**Kick-off: robot quick-change tool system, 300 kg class**

Our dealers serve car-body and heavy fabrication shops. One robot there handles parts, then welds, then grips again, and fitters still swap the tools by hand. We need a pneumatic quick-change system: a master half on the robot and a tool half on each tool. Plan for 500 sets a year.

**Loads**
- Payload 300 kg. Static moments at the joint: 2,400 N m bending, 2,000 N m torsion.
- Tool position repeats within 0.05 mm at the joint.
- Docking errors up to 2 mm sideways and 1° of tilt.

**Size**
- At most 110 mm from robot flange to tool flange, 450 x 350 mm over the connectors, and 25 kg for both halves.

**Services across the joint**
- Eight air or water lines, G3/8, 6.9 bar, each at least as open as a 6.5 mm hole and shut on both sides when parted.
- Seven control lines at 250 V, 5 A, and a two-digit tool number.
- Six servo power lines at 630 V, 20 A, and 19 servo signal lines.
- Two welding conductors at 460 V, 200 A.
- Protective earth, which must connect first.

**Safety**
- Losing air or electricity must not drop the tool.
- No release away from the tool stand.
- Live contacts on the robot side stay out of a finger's reach.

**Fits to**
- Robot: ISO 9409-1-125-6-M10, 80 mm pilot, 10 mm dowel. Tools: the same bolts and dowel, with a 100 mm pilot.
- Air supply: G1/4, 5.5 to 6.9 bar. Control supply: 24 V DC.
- Harnesses: MIL-DTL-5015 shell 28 (26 pins) on the robot and shell 22 (19 sockets) on the tool; M23 for servo lines.

**Surroundings and service**
- Weld spatter, dust and splashing water.
- A dealer must be able to exchange any one service on site with hand keys, without dismantling the lock.

# The design

**What the joint has to hold**

The payload pulls with 300 x 9.81 = 2.9 kN. The moments are the harder load, and the lock must work at the lowest air pressure, 5.5 bar.

**Locking and staying locked**

1. **Twelve balls, driven out by a cam.** A piston clamping directly with 32 kN at 5.5 bar would need 58,000 mm², a 272 mm bore. The robot's bolts on their 125 mm circle leave room for about 100 mm. That bore gives 7,854 mm² x 0.55 MPa = 4.3 kN, so the lock must multiply force. Twelve 14 mm balls in a collar are pushed under a 50° race in the tool half.

2. **A stepped cam.** The balls move out 3.9 mm. A plain 5° cone would need 3.9 / tan 5° = 45 mm of stroke; I have 21 mm. Steep cones of 40°, 15° and 22° therefore do the moving, and a 5° cone does the clamping. With greased friction of 0.05, the radial force is 4.3 / tan(5° + 2.9°) = 31 kN. The race turns this into about 32 kN of clamping. At a friction of 0.08 it falls to 24 kN. The balls touch at 16 mm; the last 5 mm of stroke cover their spring and wear.

3. **A reverse cone, not a strong spring.** Five degrees is steeper than the greased friction angle, so without air a load can push the cam back. A spring would have to resist 33 kN / tan 50° x tan(5° − 2.9°) = 1.0 kN at full bending, and would lengthen the cylinder. Instead, a 2 mm reverse cone ahead of the locking cone leaves the balls in a valley, nearly 0.2 mm below its crest. A hanging tool stays held, though the faces can part by about 0.2 mm. The air valve has two solenoids and keeps its position when power fails.

**Torsion and position**

4. **Two pins at opposite corners.** They stand 180 mm apart. Pins on the 125 mm bolt circle would carry 16 kN each; here 2,000 N m gives 11.1 kN. I size them for 2,260 N m, or 12.6 kN. The collar has 0.1 mm of play per side in the race, so the pins do the fine locating.

5. **One round bushing, one relieved.** Two round bushings would bind on any error in pin spacing beyond their play. The second is ground out along the line of centres and holds only across it, which is the direction torsion loads it.

6. **Hard steel in aluminium.** Collar, cam, race, pins and bushings are hardened 420 stainless. The bodies are hard-anodised 7075-T6, 160 mm square, 52 and 44 mm deep. The robot's bolts pass through the collar as well as the body, so the tool's load goes straight to the flange.

**Services that a dealer can exchange**

7. **Modules on four ledges.** One solid master plate over the whole 400 x 318 mm plan, 52 mm thick, would weigh over 18 kg before pocketing, and one damaged service would mean a new plate. Each module instead sits on two 4 mm dowels and two M6 screws. The control module rides outboard of the valve adapter (on the tool half, a plain spacer), which keeps the lock's air path short.

8. **Fluid couplings that open each other.** A spring-loaded sleeve in the master seals on the tool's block. A fixed stem inside it pushes the tool's poppet open by 3 mm. The narrowest section is the 8.6 mm throat round a 4.6 mm stem: 41 mm², equal to a 7.2 mm hole. The blocks are 303 stainless because the lines may carry water.

9. **Recessed contacts on the live side.** The master's probes lie 2.5 mm below their block's face, earth 1.5 mm; the tool's pins reach in. Servo power contacts stand in wells that give 11 mm of creepage between neighbours. Welding current crosses silver-plated copper cones. Their earth tip is 1 mm longer, while 1° of tilt over the 38 mm pitch takes only 0.7 mm.

10. **Release only in the stand.** The unlock line crosses to the tool and runs through the stand's switch. It is bridged only when both presence sensors report no tool, each through its own relay, with the contacts in series. One stuck relay contact releases nothing, but a stand switch stuck closed lets an unlock command through.

11. **Cables.** Three of the four sensor leads run in 3.2 mm deep channels behind the valve adapter, with a lip that keeps them off the robot's flange. The valve lead's spare length is coiled and tied.

**Making 500 sets**

- Bodies, housings, adapter and fluid blocks: milled from plate or bar. Pockets need round corners and must open to one side.
- Collar, cam, race, pins, bushings: turned, hardened, then ground on the working faces.
- Piston, cylinder cover, sleeves, stems, poppets, copper contacts: turned.
- Contact blocks: phenolic laminate rod, turned and drilled. Welding insulators: milled laminate.
- Valve cover, valve plate and number window: laser cut. Signal pins: cold headed.
- Bought: balls, valve, sensors, probes, connectors, seals, screws.

**Assembly and service**

- Fit the stem seal, then the piston with its magnet and seal from the robot side.
- Screw down the collar, load the greased balls from inside, and bolt the cam to the stem.
- Close the cylinder; add pins and sensors.
- Press the bushings into the tool body, bond the sensor targets, and screw the race in from behind.
- Build and wire each module on the bench, with a cord under each welding cover and sealant under the valve cover, then lower it onto its ledge.
- Plug in the leads; test for leaks, insulation, earth continuity and holding without air.
- Welding cups and tips change from the face with a 6 mm key; on the master the guard post comes out first.

**Check against the brief**

- *Payload 300 kg:* met at rest; 2.9 kN against 32 kN of clamping, or 24 kN with poor grease.
- *Torsion 2,000 N m:* met by calculation. The pin's root sees 11.1 kN x 5 mm / 269 mm³ = 206 MPa, or about 450 MPa at its 0.5 mm root radius; hardened 420 yields at about 1,300 MPa. The relieved bushing's narrow land sees about 550 MPa, which hardened steel bears.
- *Bending 2,400 N m:* to be tested. Tipping about the flange edge needs 2,400 / 0.0725 = 33 kN. The cam should hold that, but the faces begin to part at one edge from about 900 N m, or 500 N m with poor grease and 5.6 kN of pull. How far they open at 2,400 N m must be worked out before release.
- *Repeatability 0.05 mm:* to be tested; pin play is 0.03 mm before the bushings are pressed in.
- *Docking:* 2 mm sideways met, as the pin tips catch 4 mm. 1° of tilt is to be tested.
- *Pull-in:* estimated at 7.4 kN or more across a 2.5 mm gap, against 5.6 kN with every line under pressure; to be tested. At a friction of 0.1 it falls to 5.9 kN, which leaves only 0.3 kN in hand, so the lines should be vented before docking.
- *Size:* met; 97 of 110 mm between flanges, 400 x 318 of 450 x 350 mm over connectors. The master's angled M23 connectors on the servo cover reach 7 mm behind the robot flange plane, about 185 mm from the axis. A sensor lead dips about 11 mm behind it, 140 mm from the axis.
- *Fits:* met as drawn; six M10 on 125 mm, 10 mm dowels, 80 and 100 mm pilots, G1/4, 24 V and the connectors named.
- *Mass 25 kg:* met by estimate, at 21 kg.
- *Fluid lines:* opening met, at 7.2 mm against 6.5 mm; leakage to be tested.
- *Control and servo lines, tool number:* numbers of lines met. A usual 8-pole M23 insert carries 20 A on only three poles and earth, so each half has two M23 power connectors, with three of the six servo power lines in each. The second sits on the end of the servo housing and has its own earth lug there. Heating, and insulation over the control contacts' 2.5 mm of creepage, to be tested.
- *Welding 200 A:* missed without pause, and to be tested with pauses. A 25 mm² core then carries 8 A/mm², so duty must be limited. What duty do the buyer's welders run? For 200 A without pause, terminals and cable ways must be enlarged for a thicker core.
- *Earth first:* met by calculation; at the welding contacts, 1° of tilt and 0.1 mm of terminal play leave only 0.2 mm in hand.
- *Held without air or power:* met by geometry with the tool hanging; to be proved on each set. With it on top, the faces stay shut, the balls clear the crest by 0.03 mm and only seal friction holds the cam: a light spring must be added.
- *No release off the stand:* missed with a stand switch stuck closed, which would let an unlock command through; met with the wiring sound, and with one stuck relay contact. The relays are not force-guided either, so I claim no safety rating. A second stand switch in series and force-guided relays must go in, the relays under a deeper control lid, as they are too big for the present board; how a single stuck switch is noticed has to be worked out, as all 19 contacts are taken.
- *Finger safety:* to be tested. A parked tool's open contacts need a cover on the stand. The stand is the user's, so the manual makes that cover a condition of use.
- *Spatter, splash and dust:* to be tested, with the user's gland plates fitted; their gaskets must also cover the ends of the welding covers' cords. Each of these covers presses a 1.5 mm cord into a groove 1.15 mm deep, which squeezes it by 0.35 mm, or 23%. A gasket's thickness would give the tool's contacts more play and use up earth's 0.2 mm. The valve cover is bedded in sealant, as two screws 120 mm apart cannot press a gasket. Its earth therefore runs through the screws, whose seats and threads are left bare of anodising, and is proved on each set.
- *Exchange on site:* met, with the halves parted; two M6 screws per module.

The weakest spot is the ball contact. At 2.6 kN per ball, a 14 mm ball on steel sees about 5 GPa, above the 4.2 GPa at which ISO 76 expects lasting dents, so the tracks will bed in. Their depth at full bending must be worked out against the 0.26 mm kept for wear, and their life tested.

The second stand switch, the cam's spring, the force-guided relays with their deeper lid and the room for a thicker welding core are not in the model that follows. The switch, a way to notice when one of the two sticks, the spring and the relays hold up its release, the thicker core only if the duty calls for it.

design.py (build123d, millimetres) builds the pieces and their assembly, and ends with product, the parts list, where each made piece names the folder of its shop programs. Part 1 of 4:

FILE: design.py
"""Heavy pneumatic robot tool changer, 300 kg class: master half, tool half and four pairs of service modules.

Each half is built face up: its mating face is z = 0 and its body hangs below. A module is built with its back on
x = 0, its tongue toward -x and its mating face on z = 0. What lies at +y on a master module meets -y on the tool's.
"""

import math

from build123d import *


X, Y, Z = Vector(1, 0, 0), Vector(0, 1, 0), Vector(0, 0, 1)
HANG = (Align.CENTER, Align.CENTER, Align.MAX)
STAND = (Align.CENTER, Align.CENTER, Align.MIN)
MASTER, TOOL = 1, -1  # the hand of a module


def ring_of(radius, angles, z=0):
    """Points on a circle about the z axis."""
    return [(radius * math.cos(math.radians(a)), radius * math.sin(math.radians(a)), z) for a in angles]


def grid(xs, ys, zs):
    """Every combination of the given coordinates."""
    return [(x, y, z) for x in xs for y in ys for z in zs]


def both(size, middle=0):
    return middle - size, middle + size


def rise(length, angle):
    """What a cone's radius gains along a length."""
    return length * math.tan(math.radians(angle))


# ---- Fasteners and fits
CAP_HEAD = {2.5: (4.5, 2), 3: (5.5, 2.5), 4: (7, 3), 5: (8.5, 4), 6: (10, 5), 12: (18, 10)}  # ISO 4762, class 12.9: head, key
SUNK_HEAD = {3: (6.72, 2), 4: (8.96, 2.5), 5: (11.2, 3)}  # ISO 10642: head, key
CLEARANCE = {2.5: 2.9, 3: 3.4, 4: 4.5, 5: 5.5, 6: 6.6, 10: 11, 12: 13}
COUNTERBORE = {3: 6, 4: 8, 5: 10, 6: 11, 10: 17}
G18, G14, G38 = 9.73, 13.16, 16.66  # ISO 228 pipe threads
PITCH = {2.5: 0.45, 3: 0.5, 4: 0.7, 5: 0.8, 6: 1, 8: 1, 10: 1.5, 12: 1.75, 20: 1.5, G18: 0.907, G14: 1.337, G38: 1.337}
LEAD_IN = 0.5
ROOT_RADIUS = 0.5  # in the corners of hardened pieces
SOCKET_PILOT, SOCKET_CHIPS = 0.1, 0.6  # a broached socket's hole is so much wider and deeper
SEAL_STRETCH = 0.45  # a V-ring's bore under its seat, on the radius
PRESS, DOWEL_GRIP, DOWEL_PLAY, GROUND_PLAY = 0.06, 0.02, 0.05, 0.02  # on the diameter
SMALL_CORD, FACE_GROOVE, FACE_GROOVE_DEPTH = 1.5, 2, 1.15  # the small O-rings are squeezed by 23 %

# ---- Protective earth: a lug on a toothed washer in each housing; its pad and the joint faces of lids and plates are left bare of anodising
EARTH_LUG = {"control": (8, 12, 5, 3.9, 0.8), "servo": (8, 14, 6, 5.6, 1), "port": (8, 12, 5, 3.9, 0.8), "weld": (11, 20, 10, 8.2, 1.2)}  # DIN 46234: ring, reach, barrel length and diameter, sheet
EARTH_SCREW = {"control": (4, 6), "servo": (4, 6), "port": (4, 6), "weld": (6, 12)}
TOOTHED_WASHER = {4: (4.3, 8, 0.5), 6: (6.4, 11, 0.7)}  # DIN 6798 A

# ---- Both bodies and their ledges
BODY = 160
FLANK = BODY / 2
MASTER_DEPTH, TOOL_DEPTH = 52, 44
FACE_PROUD = 0.5  # collar flange and race stand above the bodies, and meet each other
FACE_GAP = 2 * FACE_PROUD
BOLT_RADIUS = 62.5  # ISO 9409-1-125-6-M10
RING_D, RING_SEAT_D = 146, 146.4
LEDGE_WIDTH, LEDGE_DEPTH, LEDGE_START, LEDGE_CORNER = 87, 15, 62, 4
LEDGE_SCREW, LEDGE_DOWEL = (73, 36.5), (74, 28)
LEDGE_THREAD, DOWEL_D, DOWEL_LENGTH, DOWEL_SEAT = 14, 4, 16, 8
SEAT = FLANK + 0.2  # a module's back, from the axis
TONGUE_WIDTH, TONGUE_RELIEF, TONGUE_TIP, TONGUE_PLAY = 86.6, 74.5, 3.5, 0.3
LEDGE_HEAD = 6.5
REBATE_DEPTH, REBATE_HEIGHT = 3, 4  # in the back edge, under a ledge
SIDES = (0, 90, 180, 270)
PIN_AT = 63.5

# ---- Lock
COLLAR_D, COLLAR_BORE, COLLAR_TOP, COLLAR_NOSE = 105, 86, 25.5, 2.5
BOLT_ANGLES = (30, 60, 90, 120, 150, 210, 240, 270, 300, 330)
BOLT_HEAD, PULLER_D = 11, 4.2
COLLAR_SCREW_ANGLES, PULLER_ANGLES, COLLAR_SCREW_HEAD = (15, 105, 195, 285), (75, 165, 255, 345), 5.5
BALL_D, BALL_Z, BALL_ANGLES = 14, 14, range(15, 360, 30)
BALL_HOLE, BALL_MOUTH, BALL_LIP = 14.1, 13.6, 51.6  # the lip keeps the ball in
BALL_OUT = BALL_LIP - math.sqrt(BALL_D**2 - BALL_MOUTH**2) / 2
CAM_FACE, CAM_FACE_D, CAM_RECESS_D, CAM_RECESS = 12.5, 75, 32, 12.3
CAM_THICK, CAM_REGISTER_D, CAM_REGISTER = 22, 20, 2.5
# At 5.5 bar the piston gives 4.3 kN. Across a 2.5 mm gap the cam lifts at least 7.4 kN with grease (friction 0.05) and 5.9 kN at 0.1; the tool and
# the modules' springs ask 3.9 kN, and 5.6 kN with all eight ports at 6.9 bar. The locking cone clamps with 32 kN (24 kN at 0.08).
# Without air the balls lie 0.18 mm behind the crest.
ENTRY, PICK_UP, DRAW_IN, SAFETY, LOCK_CONE = 3, 3.5, 3.5, 2, 8.5  # the cones' lengths, from the face
ENTRY_ANGLE, PICK_UP_ANGLE, DRAW_IN_ANGLE, SAFETY_DROP, LOCK_ANGLE, CAM_BLEND = 40, 15, 22, 0.3, 5, 3
RACE_ANGLE, RACE_LIP_ANGLE, RACE_LAND, RACE_BLEND = 50, 35, 1.15, 4  # the balls lift the tool on the blend, and lock on the slope
STROKE, LOCKED = 21, 16  # the balls touch at LOCKED; of the 0.44 mm that the rest gives them, 0.18 is their spring and 0.26 is for wear
KNEE_R = CAM_FACE_D / 2 + rise(ENTRY, ENTRY_ANGLE)
DRAW_IN_R = KNEE_R + rise(PICK_UP, PICK_UP_ANGLE)
CREST_R = DRAW_IN_R + rise(DRAW_IN, DRAW_IN_ANGLE)
WAIST_R = CREST_R - SAFETY_DROP
CAM_R = WAIST_R + rise(LOCK_CONE, LOCK_ANGLE)
KNEE_Z = CAM_FACE - ENTRY
WAIST_Z = KNEE_Z - PICK_UP - DRAW_IN - SAFETY
BALL_LOCKED = WAIST_R + rise(WAIST_Z + LOCKED - BALL_Z, LOCK_ANGLE) + BALL_D / 2 / math.cos(math.radians(LOCK_ANGLE))
BALL_IN = CAM_FACE_D / 2 + rise(CAM_FACE - BALL_Z, ENTRY_ANGLE) + BALL_D / 2 / math.cos(math.radians(ENTRY_ANGLE))
CAM_BACK = CAM_FACE - CAM_THICK

# ---- Cylinder
BORE, STEM_D, RUNNING = 100, 30, 0.1
PILOT_TOP, CYLINDER_TOP = -10, -17.5
PISTON_THICK, PISTON_PAD, PISTON_PAD_D, PISTON_BOSS_D, PISTON_BOSS = 6.5, 0.5, 40, 66, 5.5
PISTON_FACE = CYLINDER_TOP - STROKE - PISTON_PAD
PISTON_BACK = PISTON_FACE - PISTON_THICK
CYLINDER_END, PISTON_END = PISTON_BACK - PISTON_PAD, PISTON_BACK - PISTON_BOSS - PISTON_PAD
MOUTH_D, MOUTH_ANGLE = 102, 20  # the piston's seal passes the lock port in this relief, and is squeezed on the taper behind it
MOUTH_TAPER = (MOUTH_D - BORE) / 2 / rise(1, MOUTH_ANGLE)
SEAL_CORD, SEAL_GROOVE, SEAL_DEPTH, STEM_SEAL_Z = 2.5, 3.3, 2, -13.5
PISTON_SEAL_Z = PISTON_FACE - 2.8
MAGNET_D, MAGNET_BORE, MAGNET_THICK = 92, 84, 3
SPANNER_D, SPANNER_HOLES = 5, ring_of(27, (0, 180), PISTON_BACK - PISTON_BOSS)  # a pin spanner holds the piston while the cam is screwed on
COVER_D, COVER_THICK, COVER_SCREWS = 140, 2.5, ring_of(55.5, range(45, 405, 60), -MASTER_DEPTH)
COVER_SEAT = COVER_THICK - MASTER_DEPTH
COVER_SEAL_Z = COVER_SEAT + LEAD_IN + FACE_GROOVE / 2
ROBOT_PILOT_D, ROBOT_PILOT, ROBOT_DOWEL_D, ROBOT_DOWEL_SEAT = 80, 6, 10, 10  # ISO 9409-1-125
AIR_X, AIR_Y, AIR_D, AIR_DROP_D, PLUG_LENGTH = 75.5, 20, 3, 2.5, 3.6
AIR_SEAL_D, AIR_SEAL_DEPTH = 5, 0.75
UNLOCK_Z, LOCK_Z = CYLINDER_TOP - 0.7, CYLINDER_END + 0.7

# ---- Piston sensors: each is on while the magnet is within 2.5 mm of it, and is set along the stroke in its slot
LOCKED_SIGNAL, UNLOCKED_SIGNAL, SENSOR_ADJUST = 17.5, -1, 1  # locked shows from 15 to 20 mm, and not on the end stop, where nothing is clamped
SENSOR_D, SENSOR_LENGTH, SENSOR_PLAY, SENSOR_SCREW_Y = 6, 13, 0.2, -7.5
SENSOR_FLANGE_Y, SENSOR_FLANGE_WIDTH, SENSOR_FLANGE = (-11, 4), 8, 2
SENSOR_FLOOR, SENSOR_ROOM_Y, SENSOR_ROOM_Z, SENSOR_CORNER = -66, (-12.5, 12), (-48, -17.5), 3.5
CHANNEL_DEPTH, CHANNEL_LIP, CHANNEL_LANE, CHANNEL_TOP, CHANNEL_EXIT = 3.2, 1.1, 3, -34, 55  # the lip keeps the cables off the robot's flange

# ---- Pins, bushings and presence sensors
PIN_D, PIN_LENGTH, PIN_LAND, PIN_TIP_D, PIN_FLANGE_D, PIN_FLANGE = 14, 30, 8, 10.5, 22, 3
PIN_PILOT_R, PIN_FLANGE_R = (PIN_D - GROUND_PLAY) / 2, (PIN_FLANGE_D - GROUND_PLAY) / 2
PIN_SEAT, PIN_STUD, PIN_KEY = 26, 40, 4  # each pin carries 12.6 kN of the rated 2260 N m
BUSH_D, BUSH_LENGTH, BUSH_PLAY, PIN_ROOM = 22, 16, 0.03, 32  # pressed in, a bushing closes to half this play
BUSH_RELIEF_D, BUSH_RELIEF_OFFSET = 13.9, 0.3  # the second bushing only holds its pin across the line of centres
TARGET_D, TARGET_AT, TARGET_SEAT, TARGET_PROUD = 11, 83, 6, 0.5
PRESENCE_START, PRESENCE_LENGTH, PRESENCE_WIDTH, PRESENCE_DEPTH, PRESENCE_SCREW = 77, 28, 10, 6, 97.5
PRESENCE_ANGLES, CABLE_CORNER = (45, 225), 5

# ---- Race and tool body
RACE_BORE, RACE_ROOM_D, RACE_SEAT, RACE_LEAD = 105.2, 115, 17.5, 1.5
RACE_SCREWS, RACE_SCREW_SEAT = ring_of(66, range(15, 360, 30)), -32
TOOL_BORE, TOOL_STEP, TOOL_RECESS_D = 111, 34, 100
TOOL_BOLT_ANGLES, TOOL_DOWEL_ANGLE, TOOL_THREAD = range(30, 360, 60), 0, 18  # bolts and dowel of ISO 9409-1-125-6-M10, in line with the robot's
SCALLOP_D, SCALLOP_DEPTH, SCALLOPS = 8, 4, ring_of(53.5, range(0, 360, 30))  # a drift reaches the race's back here

# ---- Valve adapter and spacer
MODULE_LENGTH, ADAPTER_STEP, ADAPTER_DEPTH, SPACER_DEPTH = 158, 32, 50, 42
ADAPTER_WIDTH = ADAPTER_STEP - (SEAT - FLANK)
VALVE_X, SILENCER_Z, VALVE_SOCKET_Z = 10, -9, -33
INLET_Z, AIR_RUN_Z, GALLERY_D, VALVE_PORT_D, VALVE_PORT_Y = -14, -8, 5, 4, 28
VALVE_LENGTH, VALVE_WIDTH, VALVE_HEIGHT, VALVE_FLOOR, VALVE_ROOM = 84, 14, 18, -26, (15, 108)
VALVE_SCREWS = grid([VALVE_X], both(6), [VALVE_FLOOR])
VALVE_COVER, VALVE_COVER_THICK = (19, 130), 2
VALVE_COVER_SCREWS = grid([VALVE_X], both(60), [-ADAPTER_DEPTH])

# ---- Contact blocks
BLOCK_D, BLOCK_FLANGE_D, BLOCK_FLANGE, BLOCK_SEAT, FRONT_WALL = 26, 30, 3, -13, -17
BLOCK_TAIL_D, BLOCK_PLAY = BLOCK_D + 0.4, 0.05
BLOCK_SEAL_D, BLOCK_SEAL_Z = 24, -15
KEY_D, KEY_LENGTH, KEY_AT = 2.5, 5, 15.4  # a dowel in the seat's wall clocks each block
BLOCK_FACE = {MASTER: 7.5, TOOL: -8}  # the master's is the live side: its probes lie under the face, out of a finger's reach
BLOCK_WELL = {MASTER: (34, 2), TOOL: (33.6, 8)}  # diameter, depth
SIGNAL_RINGS = (4.7, 9.2)
SIGNAL_PINS = [(0, 0, 0), *ring_of(SIGNAL_RINGS[0], range(0, 360, 60)), *ring_of(SIGNAL_RINGS[1], range(15, 375, 30))]
POWER_PINS = [(0, 0, 0), *ring_of(8.3, range(0, 360, 60))]
SIGNAL_D, POWER_D, PIN_TOP, PIN_TAIL = 2, 4, -3, -21
SHANK = {SIGNAL_D: 1.5, POWER_D: 3}  # the step down to it sets a pin's or probe's height and takes its force
PROBE_EXTRA, PROBE_SEAT, BOND = 0.2, -12, 0.05  # a probe's barrel over its plunger, and its step; room for the epoxy that seals pins and probes
# Each power contact stands in wells: 11 mm of creepage between phases, and 6.7 mm to the housing. The signal contacts have 2.5 mm.
FRONT_WELL, BACK_WELL = (7, 4), (6, 3)  # diameter, depth
SIGNAL_WELL = (3.2, FRONT_WELL[1])  # the tool's pins reach the master's probes through these
BLOCK_END = {SIGNAL_D: FRONT_WALL, POWER_D: FRONT_WALL - BACK_WELL[1]}

# ---- Control modules
CONTROL_LENGTH, CONTROL_WIDTH, LID_THICK = 132, 42, 16
CONTROL_DEPTH = {MASTER: 52, TOOL: 43}
CONTROL_BLOCK, CONTROL_PLUG_Y = (17, 32), 28
CONTROL_FLOOR, CONTROL_WALL, ROOM_CORNER = 3.5, 6, 6.5
CONTROL_PAD, CONTROL_PAD_END, CONTROL_EARTH_EDGE = 8.5, 14, 5.5  # beside the block the floor is thicker, for the earth screw
PLUG_RELIEF_FLOOR, PLUG_RELIEF_WIDTH, PLUG_RELIEF_TOP = 36, 38, -5  # room for the wires behind the connector's upper contacts
BLOCK_SCREW = (3, 4)  # this set screw holds the block, which is changed as a whole
LID_SCREW_EDGE, LID_NOTCH, LID_NOTCH_FLOOR, LID_ROOM, LID_CHAMFER = 4.5, 9.5, 8.5, 7, 0.8
SEAL_EDGE = 2.5  # from a housing's face and back to the middle of its lid's O-ring
LID_SEAL = {hand: (depth - 2 * SEAL_EDGE, 122, 12.5) for hand, depth in CONTROL_DEPTH.items()}  # height, length, corner radius
HEEL_NOTCH = {"control": (10, 3.3), "servo": (13, 3.4)}  # at the back of the tool side's housings
ROUND_PLUG = {MASTER: (50.8, 39.7, 44.4, 21, 41.3), TOOL: (41.3, 31.8, 35, 20, 31.8)}  # MIL-DTL-5015 shells 28, 22: flange, pitch, barrel, height, tail
ROUND_PLUG_HOLE, ROUND_PLUG_SEAL, ROUND_PLUG_TAIL = {MASTER: 42, TOOL: 32.5}, {MASTER: 45, TOOL: 35}, 12
ROUND_PLUG_CONTACTS = {MASTER: [*ring_of(3.5, range(0, 360, 120)), *ring_of(9.5, range(0, 360, 40)), *ring_of(15.5, [k * 360 / 14 for k in range(14)])],
                       TOOL: [(1.3 * x, 1.3 * y, 0) for x, y, _ in SIGNAL_PINS]}
END_PLATE_X, END_PLATE_Z, SENSOR_PLATE, VALVE_PLATE = (0.5, 37.5), (-48, -3), 8, 3
END_SCREW_X, END_SCREW_Z = (4.5, 33.5), (-42, -9)
END_WINDOW_X, END_WINDOW_Z, END_SEAL = (8.5, 28.5), (-40, -10), (34, 24, 6)
END_WINDOW_DEPTH = 14
SENSOR_SOCKETS = grid((12.5, 24.5), [-CONTROL_LENGTH / 2 - SENSOR_PLATE], (-14, -36))
SENSOR_PLUG_TURNS = (-5, 30, 45, 45)
ELBOW_AT, ELBOW_BOOT, STRAIGHT_BOOT = 19.5, 17, 31
VALVE_LEAD_D, COIL_AT, COIL_TILT, COIL_R, COIL_PITCH, TIE_ANGLES = 3, (-116, -115, -25), -16, 10, 3.2, (30, 80)  # the valve lead's spare length, coiled and tied
VALVE_SOCKET = (23, CONTROL_LENGTH / 2 + VALVE_PLATE, -14.5)
ID_WINDOW, ID_WINDOW_Y, ID_WINDOW_THICK, ID_SWITCH_PITCH, ID_WELL = (46, 24), 26, 3, 14, 3
ID_SEAL = (18.6, 32, 6)  # the window comes off to set the switches
BOARD, BOARD_THICK, BOARD_AT, BOARD_HOLE_PITCH, BOSS_D = (64, 26), 1.6, (19, -18, -31.5), 56, 7
HEADERS = {"J1": (15, 7.5), "J2": (-16, 7.5), "J3": (12, -8), "J4": (22, -8), "J5": (-2, 7.5)}  # robot, sensors, valve, interlock, auxiliary

# ---- Servo modules
SERVO_WIDTH, SERVO_COVER, SERVO_FLOOR, SERVO_WALL, SERVO_COVER_ROOM = 66, 18, 7.5, 7, 10
SERVO_DEPTH = {MASTER: 52, TOOL: 44}
SERVO_SEAL = {hand: (depth - 2 * SEAL_EDGE, 150, 13) for hand, depth in SERVO_DEPTH.items()}
SERVO_RIB, SERVO_EARTH_Z = (10, 32), -28  # width and top; it parts power from signals, and takes the earth screw
SERVO_BLOCK = (32, 40)
FACE_PLATE_X, FACE_PLATE_LENGTH, FACE_PLATE_THICK, FACE_PLATE_CORNER, FACE_PLATE_HEAD = (5, 59), 147, 10, 3.5, 4.2
FACE_SCREW_X, FACE_SCREW_Y, FACE_MID_SCREW_Y = (10, 54), 69, 23
FACE_DOWELS, FACE_JACKS = grid([SERVO_BLOCK[0]], both(FACE_SCREW_Y), [0]), [(19.5, FACE_SCREW_Y, 0), (44.5, -FACE_SCREW_Y, 0)]
FACE_DOWEL_D, FACE_DOWEL_SEAT = 3, 4
COVER_SCREW_EDGE, COVER_SCREW_HEAD = 4, 3.5
M23_Z, M23_FLANGE, M23_FLANGE_THICK, M23_PITCH, M23_D, M23_TAIL = -24, 28, 3, 22.6, 22, 18
M23_SEAL = 21
M23_PORT, PORT_EARTH = (33, -27), (30, -27)  # the second power connector, on the housing's end (x, z), and its earth screw in the floor (y, z)

# ---- Fluid blocks
FLUID_WIDTH, FLUID_STEP, FLUID_STEP_X = 63.5, 4, {MASTER: 24, TOOL: 23.5}
FLUID_DEPTH, FLUID_HEEL = {MASTER: 41, TOOL: 44}, (18, 45)
FLUID_PITCH, FLUID_ROWS = 37, (12, 35)
FLUID_PORT_Z = {MASTER: (-31, -12.5), TOOL: (-15, -33.5)}  # for the inner and the outer row
PORT_THREAD, PASSAGE_D, PASSAGE_RISE = 12, 8, 3  # G3/8
SLEEVE_D, SLEEVE_PROUD, STEM_HEAD_D, STEM_KEY = 20, 4, 10, 2.5
# Open, no section of a coupling is under 41 mm2, a 7.2 mm hole; shut, a cone takes the force and an O-ring behind a full lip seals on it.
SEAT_ANGLE, SLEEVE_MOUTH, SLEEVE_THROAT, SLEEVE_THROAT_END, SLEEVE_BORE = 30, 10.4, 8.6, 2.5, 11
SLEEVE_LENGTH, SLEEVE_ROOM, SLEEVE_SEAL_Z = 14, 30, -6.5
STEM_CORD, STEM_SEAL_D, STEM_ROOT_D, STEM_GROOVE, STEM_LIP_D, STEM_LIP = 1, 7, 7.4, (0.6, 1.7), 8.5, 0.3  # the groove's depths from the head
STEM_WAIST_D, STEM_WAIST_END, STEM_SHANK_D, STEM_STUD = 4.6, 8, 6.2, 7
FACE_SEAL_D, POPPET_D, POPPET_MOUTH = 16.5, 14, 0.8
POPPET_SEAL_D, POPPET_ROOT_D, POPPET_LIP_D, POPPET_GROOVE_WIDTH, POPPET_BACK_D, POPPET_GUIDE_Z = 12.5, 13.2, 14.9, 1.6, 16.4, -5
POPPET_ROOM_D, POPPET_LENGTH, POPPET_HEX, POPPET_PLUG_Z, POPPET_PLUG = 18.5, 10, 16, -30, 10
VALVE_TRAVEL = SLEEVE_PROUD - FACE_GAP
CAP_D, CAP_FLANGE, CAP_DEPTH = 20, 1.2, 9

# ---- Welding modules
WELD_LENGTH, WELD_WIDTH, WELD_COVER, WELD_RIM = 154, 93, 8, 3
WELD_FACE, WELD_DEPTH, WELD_HEAD = {MASTER: -6, TOOL: 0}, {MASTER: 52, TOOL: 44}, {MASTER: 6, TOOL: 7}
WELD_SCREWS = grid((9, 85), (-57, 0, 57), [0])
WELD_X, WELD_PITCH, WELD_STAGGER = 47, 38, 9
PLATE, PLATE_THICK, PLATE_CORNER, PLATE_TOP = (62, 126), 6, 5, {MASTER: -6, TOOL: 5.5}
PLATE_SCREWS = grid(both(24.3, WELD_X), both(56.8), [0])
BARRIER, BARRIER_BOSS, BOSS_CORNER, WELD_WALL = (61.6, 124), (55.6, 112.6), 16, 7
WELD_SEAL_EDGE = 1.85  # from the barrier's room to the middle of the cover's cord, which runs between the room and the screws
GUIDE_HOLE_D, GUIDE_HOLES = 3, grid([9], both(47), [0])
GLAND_SCREW_EDGE, GLAND_THREAD = (5, 7), 8  # four M4 for the gland plate that grips the user's cables; from the back and from the face
CABLE_WAYS, CABLE_SLANT, LINER = ((38, 13), (55, 9), (68.5, 13)), 20, 2  # lane, width: two 25 mm2 cores to 12.7 mm, and the earth link between
EARTH_BOSS_D, EARTH_BOSS_Y, EARTH_BOSS_DROP = 13, 69.5, 2.5  # the user's earth core is bolted on here too
CONTACT_D, CONTACT_NOSE_D, CONTACT_CONE, CONTACT_HOLE = 23, 16, 5, 14
CONTACT_NECK_D, CONTACT_NECK, CONTACT_STUD, CONTACT_PLAY, CUP_RELIEF = 17, 5, 8.5, 0.3, 1
CONTACT_KEY, CONTACT_KEY_DEPTH = 6, 4  # cups and tips are tightened and changed from the face
TIP_TOP, EARTH_LEAD, CUP_D, CUP_RIM, GUARD_D, GUARD_TOP, GUARD_KEY = 16.5, 1, 24.6, -9, 12, -2, 4
TERMINAL_WIDTH, TERMINAL_Y, TERMINAL_HEIGHT, SPRING_POCKET = 18, (-15, 20), 16.5, (14.4, 7.5)
CABLE_HOLE_D, CABLE_HOLE_Z, CABLE_HOLE_DEPTH, CABLE_SCREW, CABLE_SCREW_Y = 8.5, -7, 11.5, 8, 13.7  # for a 25 mm2 core in its ferrule
TERMINAL_FLOAT, CONTACT_ROOM, TERMINAL_PLAY = {MASTER: 4, TOOL: 0}, {MASTER: 3.2, TOOL: 0.2}, {MASTER: 0, TOOL: 0.1}
GUARD_STUD = 12
PLATE_HOLE, SEAL_WELL = {MASTER: CUP_D + 0.4, TOOL: CONTACT_D + 0.2}, (33, 2)
CONTACT_TRAVEL = TIP_TOP - FACE_GAP + CUP_RIM - CONTACT_CONE

# ---- Springs: wire, outer diameter, active coils, free and fitted length; coupled, they press with 55, 18 and 54 N
SLEEVE_SPRING = (1.6, 16, 4, 28.5, SLEEVE_ROOM + SLEEVE_PROUD - SLEEVE_LENGTH)
POPPET_SPRING = (1.1, 14, 5, 32, -POPPET_PLUG_Z - POPPET_LENGTH)
CONTACT_SPRING = (1.5, 14, 2.5, 16, TERMINAL_FLOAT[MASTER] + SPRING_POCKET[1])

OPEN_ANGLE, OPEN_AT, APPROACH = 75, (127, 175), 50


# ======== Features
def at(point, out=Z):
    """The place of a screw or hole whose head looks along out."""
    return Plane(point, z_dir=out).location


def upright(point, out):
    """A place on a side face, with its x along the module's z; on a back, along its x."""
    return Plane(point, x_dir=X if out.Z else Z, z_dir=out).location


def level(points, z):
    return [(x, y, z) for x, y, _ in points]


def holes(d, depth, points, out=Z):
    """Holes from the given mouths; a tapped hole has its thread's major diameter."""
    with Locations(*[at(point, out) for point in points]):
        Cylinder(d / 2, depth, align=HANG, mode=Mode.SUBTRACT)


def passages(d, depth, points, out=Z):
    """Drillings that end in the drill's point."""
    with Locations(*[at(point, out) for point in points]):
        add(revolved([(0, 0), (d / 2, 0), (d / 2, -depth), (0, -depth - d / 2 * math.tan(math.radians(20)))]), mode=Mode.SUBTRACT)


def cones(d, points, out=Z, small=0):
    """90 degree countersinks and lead-ins."""
    with Locations(*[at(point, out) for point in points]):
        Cone(small / 2, d / 2, (d - small) / 2, align=HANG, mode=Mode.SUBTRACT)


def seats(d, depth, points, out=Z):
    """Fitted holes with a lead-in."""
    holes(d, depth, points, out)
    cones(d + 2 * LEAD_IN, points, out, d - 1)


def counterbored(size, head, depth, points, out=Z):
    holes(CLEARANCE[size], depth, points, out)
    holes(COUNTERBORE[size], head, points, out)


def countersunk(size, depth, points, out=Z):
    holes(CLEARANCE[size], depth, points, out)
    cones(SUNK_HEAD[size][0], points, out, size)


def slab(xs, ys, zs, corner=0, along=Axis.Z, mode=Mode.ADD):
    """A block or pocket between the given limits, with its corners rounded along one axis."""
    low = [min(limits) for limits in (xs, ys, zs)]
    block = Solid.make_box(*[abs(b - a) for a, b in (xs, ys, zs)], Plane(low))
    add(block.fillet(corner, block.edges().filter_by(along)) if corner else block, mode=mode)


def pocket(xs, ys, zs, corner=0, along=Axis.Z):
    slab(xs, ys, zs, corner, along, Mode.SUBTRACT)


def ring_grooves(bore, points, out):
    """Face grooves for small O-rings of this bore."""
    inner, outer = both(FACE_GROOVE / 2, (bore + SMALL_CORD) / 2)
    with Locations(*[at(point, out) for point in points]):
        add(revolved([(inner, 0), (outer, 0), (outer, -FACE_GROOVE_DEPTH), (inner, -FACE_GROOVE_DEPTH)]), mode=Mode.SUBTRACT)


def frame_groove(seal, point, out):
    """A face groove in which an O-ring lies as a rounded rectangle."""
    height, length, corner = seal
    with BuildSketch(upright(point, out), mode=Mode.PRIVATE) as band:
        RectangleRounded(height + FACE_GROOVE, length + FACE_GROOVE, corner + FACE_GROOVE / 2)
        RectangleRounded(height - FACE_GROOVE, length - FACE_GROOVE, corner - FACE_GROOVE / 2, mode=Mode.SUBTRACT)
    extrude(band.sketch, FACE_GROOVE_DEPTH, dir=-out, mode=Mode.SUBTRACT)


def earth_stack(module):
    """The toothed washer and the lug under an earth screw's head."""
    return TOOTHED_WASHER[EARTH_SCREW[module][0]][2], EARTH_LUG[module][4]


def earth_hole(module, point, out):
    size, length = EARTH_SCREW[module]
    holes(size, length - sum(earth_stack(module)) + 1.6 * PITCH[size], [point], out)


def socket(key, depth, z):
    """A hexagon socket down from z."""
    with BuildSketch(Plane.XY.offset(z), mode=Mode.PRIVATE) as hexagon:
        RegularPolygon(key / 2, 6, major_radius=False)
    extrude(hexagon.sketch, -depth, mode=Mode.SUBTRACT)


def broached_socket(key, z, depth):
    holes(key + SOCKET_PILOT, depth + SOCKET_CHIPS, [(0, 0, z)])
    socket(key, depth, z)


def round_corners(piece, radius, *corners):
    """Rounds the corners of a turned piece at these (radius, z)."""
    circles = piece.edges().filter_by(GeomType.CIRCLE)
    fillet([e for e in circles if any(math.dist((e.radius, e.arc_center.Z), corner) < 0.001 for corner in corners)], radius)


def hexagon_body(across, z0, z1):
    with BuildSketch(Plane.XY.offset(z0), mode=Mode.PRIVATE) as hexagon:
        RegularPolygon(across / 2, 6, major_radius=False)
    extrude(hexagon.sketch, z1 - z0)


def half_section(points):
    """The sketch to revolve, from (radius, z) corners."""
    with BuildSketch(Plane.XZ, mode=Mode.PRIVATE) as sketch:
        with BuildLine():
            Polyline(*points, close=True)
        make_face()
    return sketch.sketch


def revolved(points):
    with BuildPart(mode=Mode.PRIVATE) as part:
        revolve(half_section(points), Axis.Z)
    return part.part


def groove(outer_r, root_r, z, width):
    """The corners of an outside groove about z, from top to bottom."""
    return [(outer_r, z + width / 2), (root_r, z + width / 2), (root_r, z - width / 2), (outer_r, z - width / 2)]


def stud(size, pitch, top, end):
    """The corners of a threaded end under a shoulder: relief, thread and chamfer."""
    root = size / 2 - 0.7 * pitch
    return [(root, top), (root, top - 1.5 * pitch), (size / 2, top - 1.5 * pitch), (size / 2, end + 0.7 * pitch), (root, end), (0, end)]


def turned_by(points, angles):
    """The points repeated on several sides of a body."""
    return [tuple(Vector(point).rotate(Axis.Z, angle)) for angle in angles for point in points]


def ledge_points(place, back=0, z=-LEDGE_DEPTH):
    return grid([place[0] - back], both(place[1]), [z])


def tongue_outline(play=0, back=0):
    """A module's tongue, relieved for the central ring; with play, the ledge that takes it."""
    with BuildSketch(mode=Mode.PRIVATE) as outline:
        with Locations((back, 0)):
            Rectangle(SEAT / 2, TONGUE_WIDTH + 2 * play, align=(Align.MAX, Align.CENTER))
        with Locations((back - SEAT, 0)):
            Circle(TONGUE_RELIEF - play, mode=Mode.SUBTRACT)
        fillet(outline.vertices().group_by(Axis.X)[0], TONGUE_TIP + play)
    return outline.sketch


def tongue():
    """The tongue with its two screws and two dowel holes."""
    extrude(tongue_outline(), -LEDGE_DEPTH)
    counterbored(6, LEDGE_HEAD, LEDGE_DEPTH, ledge_points(LEDGE_SCREW, SEAT, 0))
    holes(DOWEL_D + DOWEL_PLAY, LEDGE_DEPTH, ledge_points(LEDGE_DOWEL, SEAT, 0))


def ledge_holes(back, angles=(0,)):
    holes(6, LEDGE_THREAD, turned_by(ledge_points(LEDGE_SCREW, back), angles))
    holes(DOWEL_D - DOWEL_GRIP, DOWEL_SEAT, turned_by(ledge_points(LEDGE_DOWEL, back), angles))


def ring_seat_outline():
    """The room for the collar or race, open to the four ledges."""
    with BuildSketch(mode=Mode.PRIVATE) as outline:
        Circle(RING_SEAT_D / 2)
        with PolarLocations(LEDGE_START, len(SIDES)):
            RectangleRounded(FLANK / 2, LEDGE_WIDTH, LEDGE_CORNER, align=(Align.MIN, Align.CENTER))
        with PolarLocations(0, 2, 0, 180):  # leaves a land on the tips of the corner blocks
            Rectangle(BODY, LEDGE_WIDTH - 1.5 * LEDGE_CORNER)
    return outline.sketch


def rebates(depth, sides):
    with BuildSketch(Plane.XY.offset(-depth), mode=Mode.PRIVATE) as outline:
        with Locations(*[Rot(0, 0, side) * Pos(FLANK - REBATE_DEPTH, 0) for side in sides]):
            RectangleRounded(FLANK / 2, LEDGE_WIDTH, LEDGE_CORNER + 1, align=(Align.MIN, Align.CENTER))
    extrude(outline.sketch, REBATE_HEIGHT, mode=Mode.SUBTRACT)


# ======== Master core
MASTER_PINS = [(-PIN_AT, PIN_AT, 0), (PIN_AT, -PIN_AT, 0)]
AIR_PORTS = [(-AIR_X, AIR_Y, UNLOCK_Z), (-AIR_X, -AIR_Y, LOCK_Z)]
PISTON_SENSORS = grid([SENSOR_FLOOR], [0], [PISTON_FACE - MAGNET_THICK / 2 + stroke for stroke in (LOCKED_SIGNAL, UNLOCKED_SIGNAL)])
SENSOR_SCREWS = [(x, SENSOR_SCREW_Y, z) for x, _, z in PISTON_SENSORS]
CHANNEL_BOTTOM = CHANNEL_LIP - MASTER_DEPTH
ROBOT_DOWEL = (BOLT_RADIUS, 0, COVER_SEAT)


def make_master_body():
    with BuildPart() as body:
        slab(both(FLANK), both(FLANK), (-MASTER_DEPTH, 0))
        chamfer([e for e in body.edges().filter_by(Axis.Z) if e.center().X * e.center().Y > 0], CABLE_CORNER)
        extrude(ring_seat_outline(), -LEDGE_DEPTH, mode=Mode.SUBTRACT)
        ledge_holes(0, SIDES)
        rebates(MASTER_DEPTH, [side for side in SIDES if side != 180])
        pilot = (COLLAR_BORE - 0.04) / 2  # centres the collar
        revolve(half_section([(0, -LEDGE_DEPTH), (pilot, -LEDGE_DEPTH), (pilot, PILOT_TOP - LEAD_IN), (pilot - LEAD_IN, PILOT_TOP), (0, PILOT_TOP)]), Axis.Z)
        # cylinder, stem bore with its seal groove, and the cover's seat
        seats(STEM_D, PILOT_TOP - CYLINDER_TOP, [(0, 0, CYLINDER_TOP)], -Z)
        holes(STEM_D + 2 * SEAL_DEPTH, SEAL_GROOVE, [(0, 0, STEM_SEAL_Z + SEAL_GROOVE / 2)])
        seats(MOUTH_D, PISTON_BACK - COVER_SEAT, [(0, 0, COVER_SEAT)], -Z)
        revolve(half_section([(0, PISTON_BACK), (MOUTH_D / 2, PISTON_BACK), (BORE / 2, PISTON_BACK + MOUTH_TAPER), (BORE / 2, CYLINDER_TOP), (0, CYLINDER_TOP)]),
                Axis.Z, mode=Mode.SUBTRACT)
        holes(COVER_D + 0.4, COVER_THICK, [(0, 0, -MASTER_DEPTH)], -Z)
        holes(3, 9, level(COVER_SCREWS, COVER_SEAT), -Z)
        holes(ROBOT_DOWEL_D - DOWEL_GRIP, ROBOT_DOWEL_SEAT, [ROBOT_DOWEL], -Z)
        holes(CLEARANCE[10], MASTER_DEPTH, ring_of(BOLT_RADIUS, BOLT_ANGLES))
        holes(5, 12, ring_of(BOLT_RADIUS, COLLAR_SCREW_ANGLES, -LEDGE_DEPTH))
        # alignment pin seats
        holes(PIN_FLANGE_D, PIN_FLANGE, MASTER_PINS)
        seats(PIN_D, PIN_SEAT + 1 - PIN_FLANGE, level(MASTER_PINS, -PIN_FLANGE))
        holes(10, PIN_STUD + 2.5, MASTER_PINS)
        # presence sensor slots
        with BuildSketch():
            with PolarLocations(PRESENCE_START - 0.3, 2, PRESENCE_ANGLES[0]):
                RectangleRounded(FLANK / 2, PRESENCE_WIDTH + 0.6, 2.2, align=(Align.MIN, Align.CENTER))
        extrude(amount=-PRESENCE_DEPTH, mode=Mode.SUBTRACT)
        holes(3, 7, ring_of(PRESENCE_SCREW, PRESENCE_ANGLES, -PRESENCE_DEPTH))
        # lock and unlock air, from the valve adapter's ledge to each end of the cylinder
        holes(AIR_SEAL_D, AIR_SEAL_DEPTH, level(AIR_PORTS, -LEDGE_DEPTH))
        for x, y, z in AIR_PORTS:
            holes(AIR_DROP_D, -LEDGE_DEPTH - z, [(x, y, -LEDGE_DEPTH)])
            passages(AIR_D, FLANK - BORE / 2 + 2 * AIR_D, [(-FLANK, y, z)], -X)
        # the piston sensors' blind slots, with room to bend their cables, and the channels behind the valve adapter
        pocket((-FLANK, SENSOR_FLOOR), SENSOR_ROOM_Y, SENSOR_ROOM_Z, SENSOR_CORNER, Axis.X)
        with BuildSketch(*[upright(point, X) for point in PISTON_SENSORS]):
            SlotCenterToCenter(2 * SENSOR_ADJUST, SENSOR_D + SENSOR_PLAY)
        extrude(amount=SENSOR_LENGTH + SENSOR_PLAY, mode=Mode.SUBTRACT)
        holes(3, 7, SENSOR_SCREWS, -X)
        channel = (-FLANK, CHANNEL_DEPTH - FLANK)
        pocket(channel, both(FLANK), (CHANNEL_BOTTOM, CHANNEL_BOTTOM + CHANNEL_LANE))
        pocket(channel, (0, FLANK), (CHANNEL_BOTTOM, CHANNEL_TOP))
        for side in (-1, 1):
            pocket(channel, (side * CHANNEL_EXIT, side * FLANK), (-MASTER_DEPTH, CHANNEL_TOP))
    return body.part


COLLAR_SECTION = [
    (COLLAR_BORE / 2 + LEAD_IN, COLLAR_TOP), (COLLAR_D / 2 - COLLAR_NOSE, COLLAR_TOP), (COLLAR_D / 2, COLLAR_TOP - 1.5 * COLLAR_NOSE),
    (COLLAR_D / 2, FACE_PROUD), (RING_D / 2 - LEAD_IN, FACE_PROUD), (RING_D / 2, 0), (RING_D / 2, LEAD_IN - LEDGE_DEPTH),
    (RING_D / 2 - LEAD_IN, -LEDGE_DEPTH), (COLLAR_BORE / 2 + LEAD_IN, -LEDGE_DEPTH), (COLLAR_BORE / 2, LEAD_IN - LEDGE_DEPTH),
    (COLLAR_BORE / 2, COLLAR_TOP - LEAD_IN)]


def make_collar():
    with BuildPart() as collar:
        revolve(half_section(COLLAR_SECTION), Axis.Z)
        round_corners(collar, ROOT_RADIUS, (COLLAR_D / 2, FACE_PROUD))
        flange = LEDGE_DEPTH + FACE_PROUD
        counterbored(10, BOLT_HEAD, flange, ring_of(BOLT_RADIUS, BOLT_ANGLES, FACE_PROUD))
        counterbored(5, COLLAR_SCREW_HEAD, flange, ring_of(BOLT_RADIUS, COLLAR_SCREW_ANGLES, FACE_PROUD))
        holes(PULLER_D, flange, ring_of(BOLT_RADIUS, PULLER_ANGLES, FACE_PROUD))
        for angle in BALL_ANGLES:
            out = X.rotate(Axis.Z, angle)
            holes(BALL_MOUTH, BALL_D, ring_of(COLLAR_D / 2 + 1, [angle], BALL_Z), out)
            holes(BALL_HOLE, BALL_D, ring_of(BALL_LIP, [angle], BALL_Z), out)
    return collar.part


CAM_FLANK = [(CAM_FACE_D / 2, CAM_FACE), (KNEE_R, KNEE_Z), (DRAW_IN_R, KNEE_Z - PICK_UP), (CREST_R, WAIST_Z + SAFETY), (WAIST_R, WAIST_Z),
             (CAM_R, WAIST_Z - LOCK_CONE)]  # entry, pick-up, draw-in, reverse and locking cones
CAM_CRESTS = CAM_FLANK[1], CAM_FLANK[3]
CAM_SECTION = [
    (CAM_RECESS_D / 2 + LEAD_IN, CAM_FACE), *CAM_FLANK, (CAM_R, CAM_BACK + LEAD_IN), (CAM_R - LEAD_IN, CAM_BACK),
    (CAM_REGISTER_D / 2 + LEAD_IN, CAM_BACK), (CAM_REGISTER_D / 2, CAM_BACK + LEAD_IN), (CAM_REGISTER_D / 2, CAM_BACK + CAM_REGISTER),
    (CLEARANCE[12] / 2, CAM_BACK + CAM_REGISTER), (CLEARANCE[12] / 2, CAM_FACE - CAM_RECESS), (CAM_RECESS_D / 2, CAM_FACE - CAM_RECESS),
    (CAM_RECESS_D / 2, CAM_FACE - LEAD_IN)]


def make_cam():
    with BuildPart() as cam:
        revolve(half_section(CAM_SECTION), Axis.Z)
        round_corners(cam, ROOT_RADIUS, (CAM_RECESS_D / 2, CAM_FACE - CAM_RECESS), (CAM_REGISTER_D / 2, CAM_BACK + CAM_REGISTER))
        round_corners(cam, CAM_BLEND, *CAM_CRESTS)
    return cam.part


PISTON_R, PISTON_STEM_R, SPIGOT_R = (BORE - RUNNING) / 2, (STEM_D - RUNNING) / 2, (CAM_REGISTER_D - RUNNING) / 2
PISTON_TOP, STEM_TOP, STEM_THREAD, BOSS_BACK = PISTON_FACE + PISTON_PAD, CAM_BACK + CAM_REGISTER - LEAD_IN, 23, PISTON_BACK - PISTON_BOSS
PISTON_SECTION = [
    (0, STEM_TOP), (SPIGOT_R - LEAD_IN, STEM_TOP), (SPIGOT_R, STEM_TOP - LEAD_IN), (SPIGOT_R, CAM_BACK), (PISTON_STEM_R - LEAD_IN, CAM_BACK),
    (PISTON_STEM_R, CAM_BACK - 2 * LEAD_IN), (PISTON_STEM_R, PISTON_TOP), (PISTON_PAD_D / 2, PISTON_TOP), (PISTON_PAD_D / 2 + 2, PISTON_FACE),
    (PISTON_R - LEAD_IN, PISTON_FACE), (PISTON_R, PISTON_FACE - LEAD_IN), *groove(PISTON_R, BORE / 2 - SEAL_DEPTH, PISTON_SEAL_Z, SEAL_GROOVE),
    (PISTON_R, PISTON_BACK + LEAD_IN), (PISTON_R - LEAD_IN, PISTON_BACK), (PISTON_BOSS_D / 2, PISTON_BACK), (PISTON_BOSS_D / 2, BOSS_BACK + LEAD_IN),
    (PISTON_BOSS_D / 2 - LEAD_IN, BOSS_BACK), (PISTON_PAD_D / 2 + 2, BOSS_BACK), (PISTON_PAD_D / 2, PISTON_END), (0, PISTON_END)]


def make_piston():
    with BuildPart() as piston:
        revolve(half_section(PISTON_SECTION), Axis.Z)
        holes(12, STEM_THREAD, [(0, 0, STEM_TOP)])
        holes(SPANNER_D, SPANNER_D, SPANNER_HOLES, -Z)
        with BuildSketch(Plane.XY.offset(PISTON_FACE)):  # the magnet's groove
            Circle(MAGNET_D / 2 + BOND)
            Circle(MAGNET_BORE / 2 - BOND, mode=Mode.SUBTRACT)
        extrude(amount=-MAGNET_THICK, mode=Mode.SUBTRACT)
    return piston.part


PILOT_R, PILOT_END = (ROBOT_PILOT_D - 0.04) / 2, -MASTER_DEPTH - ROBOT_PILOT
COVER_SPIGOT_R, COVER_RECESS_R = (MOUTH_D - RUNNING) / 2, PISTON_BOSS_D / 2 + 1
COVER_SECTION = [
    (0, PISTON_END), (COVER_RECESS_R, PISTON_END), (COVER_RECESS_R, CYLINDER_END), (COVER_SPIGOT_R - LEAD_IN, CYLINDER_END), (COVER_SPIGOT_R, CYLINDER_END - LEAD_IN),
    *groove(COVER_SPIGOT_R, MOUTH_D / 2 - FACE_GROOVE_DEPTH, COVER_SEAL_Z, FACE_GROOVE), (COVER_SPIGOT_R, COVER_SEAT), (COVER_D / 2, COVER_SEAT),
    (COVER_D / 2, -MASTER_DEPTH), (PILOT_R, -MASTER_DEPTH), (PILOT_R, PILOT_END + 2 * LEAD_IN), (PILOT_R - 2 * LEAD_IN, PILOT_END), (0, PILOT_END)]


def make_cylinder_cover():  # carries the pilot for the robot's flange
    with BuildPart() as cover:
        revolve(half_section(COVER_SECTION), Axis.Z)
        holes(CLEARANCE[10], COVER_THICK, ring_of(BOLT_RADIUS, BOLT_ANGLES, COVER_SEAT))
        holes(ROBOT_DOWEL_D + 0.2, COVER_THICK, [ROBOT_DOWEL])
        countersunk(3, COVER_THICK, COVER_SCREWS, -Z)
    return cover.part


PIN_SECTION = [
    (0, PIN_LENGTH), (PIN_TIP_D / 2 - 1.5, PIN_LENGTH), (PIN_TIP_D / 2, PIN_LENGTH - 2), (PIN_D / 2, PIN_LAND), (PIN_D / 2, 0), (PIN_FLANGE_R, 0),
    (PIN_FLANGE_R, -PIN_FLANGE), (PIN_PILOT_R, -PIN_FLANGE), (PIN_PILOT_R, LEAD_IN - PIN_SEAT), (PIN_D / 2 - LEAD_IN, -PIN_SEAT),
    *stud(10, PITCH[10], -PIN_SEAT, -PIN_STUD)]


def make_alignment_pin():
    with BuildPart() as pin:
        revolve(half_section(PIN_SECTION), Axis.Z)
        round_corners(pin, ROOT_RADIUS, (PIN_D / 2, 0), (PIN_PILOT_R, -PIN_FLANGE))
        broached_socket(PIN_KEY, PIN_LENGTH, PIN_KEY)
    return pin.part


# ======== Tool core
TOOL_BUSHES = [(x, -y, z) for x, y, z in MASTER_PINS]
TARGETS = ring_of(TARGET_AT, [-angle for angle in PRESENCE_ANGLES])


def make_tool_body():
    with BuildPart() as body:
        slab(both(FLANK), both(FLANK), (-TOOL_DEPTH, 0))
        extrude(ring_seat_outline(), -LEDGE_DEPTH, mode=Mode.SUBTRACT)
        ledge_holes(0, SIDES)
        rebates(TOOL_DEPTH, SIDES)
        holes(RING_D + 0.06, RACE_SEAT, [(0, 0, 0)])
        holes(SCALLOP_D, RACE_SEAT + SCALLOP_DEPTH, SCALLOPS)
        holes(TOOL_BORE, TOOL_STEP, [(0, 0, 0)])
        seats(TOOL_RECESS_D, TOOL_DEPTH, [(0, 0, -TOOL_DEPTH)], -Z)
        seats(BUSH_D, BUSH_LENGTH, TOOL_BUSHES)
        holes(PIN_D + 1, PIN_ROOM, TOOL_BUSHES)
        holes(TARGET_D, TARGET_SEAT, TARGETS)
        # the race's screws, and the tool's bolts and dowel
        counterbored(6, TOOL_DEPTH + RACE_SCREW_SEAT, TOOL_DEPTH, level(RACE_SCREWS, -TOOL_DEPTH), -Z)
        holes(10, TOOL_THREAD, ring_of(BOLT_RADIUS, TOOL_BOLT_ANGLES, -TOOL_DEPTH), -Z)
        holes(ROBOT_DOWEL_D, ROBOT_DOWEL_SEAT, ring_of(BOLT_RADIUS, [TOOL_DOWEL_ANGLE], -TOOL_DEPTH), -Z)
    return body.part


RACE_KNEE_R = BALL_LOCKED + BALL_D / 2 * math.cos(math.radians(RACE_ANGLE)) - RACE_LAND * math.sin(math.radians(RACE_ANGLE))
RACE_KNEE_Z = FACE_GAP - BALL_Z + BALL_D / 2 * math.sin(math.radians(RACE_ANGLE)) + RACE_LAND * math.cos(math.radians(RACE_ANGLE))
RACE_FLANK = [(r, RACE_KNEE_Z + (RACE_KNEE_R - r) / rise(1, angle))  # the lip, and the slope that the locked balls touch
              for r, angle in ((RACE_BORE / 2, RACE_LIP_ANGLE), (RACE_KNEE_R, RACE_ANGLE), (RACE_ROOM_D / 2, RACE_ANGLE))]
RACE_SECTION = [
    (RACE_BORE / 2 + RACE_LEAD, FACE_PROUD), (RING_D / 2 - LEAD_IN, FACE_PROUD), (RING_D / 2, 0), (RING_D / 2, LEAD_IN - RACE_SEAT),
    (RING_D / 2 - LEAD_IN, -RACE_SEAT), (RACE_ROOM_D / 2, -RACE_SEAT), *RACE_FLANK[::-1], (RACE_BORE / 2, FACE_PROUD - 2 * RACE_LEAD)]


def make_race():
    with BuildPart() as race:
        revolve(half_section(RACE_SECTION), Axis.Z)
        round_corners(race, RACE_BLEND, RACE_FLANK[1])
        holes(6, RACE_SEAT + FACE_PROUD, level(RACE_SCREWS, FACE_PROUD))
    return race.part

BUSH_R, BUSH_BORE_R = (BUSH_D + PRESS) / 2, (PIN_D + BUSH_PLAY) / 2
BUSH_SECTION = [(BUSH_BORE_R + 2 * LEAD_IN, 0), (BUSH_R, 0), (BUSH_R, 2 * LEAD_IN - BUSH_LENGTH), (BUSH_R - LEAD_IN, -BUSH_LENGTH),
                (BUSH_BORE_R, -BUSH_LENGTH), (BUSH_BORE_R, -2 * LEAD_IN)]


def make_bushing():
    with BuildPart() as bushing:
        revolve(half_section(BUSH_SECTION), Axis.Z)
    return bushing.part


BUSH_RELIEFS = ring_of(BUSH_RELIEF_OFFSET, (0, 180))


def make_relieved_bushing():
    with BuildPart() as bushing:
        revolve(half_section(BUSH_SECTION), Axis.Z)
        holes(BUSH_RELIEF_D, BUSH_LENGTH, BUSH_RELIEFS)
    return bushing.part


TARGET_R = (TARGET_D - BOND) / 2
TARGET_SECTION = [(0, TARGET_PROUD), (TARGET_R - LEAD_IN, TARGET_PROUD), (TARGET_R, 0), (TARGET_R, LEAD_IN - TARGET_SEAT),
                  (TARGET_R - LEAD_IN, -TARGET_SEAT), (0, -TARGET_SEAT)]


def make_target():
    with BuildPart() as target:
        revolve(half_section(TARGET_SECTION), Axis.Z)
    return target.part


# ======== Valve adapter and tool spacer
END = MODULE_LENGTH / 2
TONGUE_PORTS = grid([AIR_X - SEAT], both(AIR_Y), [0])
RUN_PLUGS = grid([ADAPTER_STEP - SEAT + math.sqrt(TONGUE_RELIEF**2 - AIR_Y**2) - 1], both(AIR_Y), [AIR_RUN_Z])
SILENCER, INLET, ADAPTER_SOCKET = (VALVE_X, -END, SILENCER_Z), (VALVE_X, END, INLET_Z), (VALVE_X, END, VALVE_SOCKET_Z)
VALVE_PORTS = [(-VALVE_PORT_Y, SILENCER_Z), (-AIR_Y, AIR_RUN_Z), (AIR_Y, AIR_RUN_Z), (VALVE_PORT_Y, INLET_Z)]  # exhaust, unlock, lock, supply


def adapter_blank(depth):
    """A bar with a tongue at its back and a ledge for the control module at its front."""
    slab((0, ADAPTER_WIDTH), both(END), (-depth, 0))
    tongue()
    extrude(tongue_outline(TONGUE_PLAY, ADAPTER_STEP), -LEDGE_DEPTH, mode=Mode.SUBTRACT)
    ledge_holes(SEAT - ADAPTER_STEP)


def make_valve_adapter():
    with BuildPart() as adapter:
        adapter_blank(ADAPTER_DEPTH)
        holes(G18, 8, [SILENCER], -Y)
        holes(8, 8, [ADAPTER_SOCKET], Y)
        holes(7, END - VALVE_ROOM[1] / 2 + 2, [ADAPTER_SOCKET], Y)
        holes(AIR_D, LEDGE_DEPTH, TONGUE_PORTS)
        # valve pocket, G1/4 inlet and the galleries
        pocket(both(VALVE_ROOM[0] / 2, VALVE_X), both(VALVE_ROOM[1] / 2), (-ADAPTER_DEPTH, VALVE_FLOOR), ROOM_CORNER)
        holes(G14, PORT_THREAD, [INLET], Y)
        passages(GALLERY_D, END - VALVE_PORT_Y + 1, [INLET], Y)
        passages(GALLERY_D, END - VALVE_PORT_Y + 1, [SILENCER], -Y)
        holes(AIR_D, ADAPTER_WIDTH - TONGUE_PORTS[0][0], grid([ADAPTER_WIDTH], both(AIR_Y), [AIR_RUN_Z]), X)
        for y, z in VALVE_PORTS:
            holes(VALVE_PORT_D, z - VALVE_FLOOR, [(VALVE_X, y, VALVE_FLOOR)], -Z)
        holes(3, 8, VALVE_SCREWS + VALVE_COVER_SCREWS, -Z)
    return adapter.part


def make_valve_cover():
    with BuildPart() as cover:
        with BuildSketch():
            RectangleRounded(*VALVE_COVER, 3)
            with Locations(*[(0, y) for _, y, _ in VALVE_COVER_SCREWS]):
                Circle(CLEARANCE[3] / 2, mode=Mode.SUBTRACT)
        extrude(amount=VALVE_COVER_THICK)
    return cover.part


def make_tool_spacer():
    with BuildPart() as spacer:
        adapter_blank(SPACER_DEPTH)
    return spacer.part


# ======== Contact blocks and pins
def block_section(hand, d):
    r, flange, face, top, end = BLOCK_D / 2, (BLOCK_FLANGE_D - BLOCK_PLAY) / 2, BLOCK_FACE[hand], BLOCK_SEAT + BLOCK_FLANGE, BLOCK_END[d]
    return [(0, face), (r - LEAD_IN, face), (r, face - LEAD_IN), (r, top), (flange, top), (flange, BLOCK_SEAT + LEAD_IN), (flange - LEAD_IN, BLOCK_SEAT),
            (r, BLOCK_SEAT), *groove(r, BLOCK_TAIL_D / 2 - FACE_GROOVE_DEPTH, BLOCK_SEAL_Z, FACE_GROOVE), (r, end + LEAD_IN), (r - LEAD_IN, end), (0, end)]


def contact_block(hand, pins, d):
    face = BLOCK_FACE[hand]
    with BuildPart() as block:
        revolve(half_section(block_section(hand, d)), Axis.Z)
        holes(SHANK[d] + BOND, face - BLOCK_END[d], level(pins, face))
        if hand == MASTER:
            holes(d + PROBE_EXTRA + BOND, face - PROBE_SEAT, level(pins, face))
        if d == POWER_D:
            holes(*FRONT_WELL, level(pins, face))
            holes(*BACK_WELL, level(pins, BLOCK_END[d]), -Z)
        elif hand == MASTER:
            holes(*SIGNAL_WELL, level(pins, face))
        holes(KEY_D + DOWEL_PLAY, BLOCK_FLANGE, [(0, KEY_AT, BLOCK_SEAT + BLOCK_FLANGE)])
    return block.part


def make_master_signal_block():
    return contact_block(MASTER, SIGNAL_PINS, SIGNAL_D)


def make_master_power_block():
    return contact_block(MASTER, POWER_PINS, POWER_D)


def make_tool_signal_block():
    return contact_block(TOOL, SIGNAL_PINS, SIGNAL_D)


def make_tool_power_block():
    return contact_block(TOOL, POWER_PINS, POWER_D)


PIN_SHOULDER = {SIGNAL_D: BLOCK_FACE[TOOL], POWER_D: BLOCK_FACE[TOOL] - FRONT_WELL[1]}


def fixed_pin_section(d):
    """A contact nose that bears on the block, and a bonded shank that ends as the solder tail."""
    r, shank, seat = d / 2, SHANK[d] / 2, PIN_SHOULDER[d]
    return [(0, PIN_TOP), (0.7 * r, PIN_TOP), (r, PIN_TOP - 0.3 * r), (r, seat), (shank, seat), (shank, PIN_TAIL + 0.3), (shank - 0.3, PIN_TAIL), (0, PIN_TAIL)]


def make_signal_pin():
    with BuildPart() as pin:
        revolve(half_section(fixed_pin_section(SIGNAL_D)), Axis.Z)
    return pin.part


def make_power_pin():
    with BuildPart() as pin:
        revolve(half_section(fixed_pin_section(POWER_D)), Axis.Z)
    return pin.part


KEY_FOOT = BLOCK_SEAT + BLOCK_FLANGE - KEY_LENGTH


def block_seat(points, top):
    """A block's flange lies on a shoulder, beside its dowel; its tail is sealed in the bore, and looks into the housing."""
    holes(BLOCK_FLANGE_D, top - BLOCK_SEAT, level(points, top))
    seats(BLOCK_TAIL_D, BLOCK_SEAT - FRONT_WALL + 1, level(points, BLOCK_SEAT))
    holes(KEY_D - DOWEL_GRIP, top - KEY_FOOT, [(x, y + KEY_AT, top) for x, y, _ in points])


# ======== Control modules
CONTROL_END, LID_TOP = CONTROL_LENGTH / 2, CONTROL_WIDTH + LID_THICK
BOARD_SCREWS = grid([BOARD_AT[0]], both(BOARD_HOLE_PITCH / 2, BOARD_AT[1]), [BOARD_AT[2]])
ID_WINDOW_AT = (LID_TOP, ID_WINDOW_Y, -CONTROL_DEPTH[TOOL] / 2)
ID_SWITCHES = grid([LID_TOP - ID_WELL], both(ID_SWITCH_PITCH / 2, ID_WINDOW_Y), [ID_WINDOW_AT[2]])
ID_SCREWS = grid([LID_TOP], both(ID_WINDOW[0] / 2 - 4, ID_WINDOW_Y), both(ID_WINDOW[1] / 2 - 4, ID_WINDOW_AT[2]))
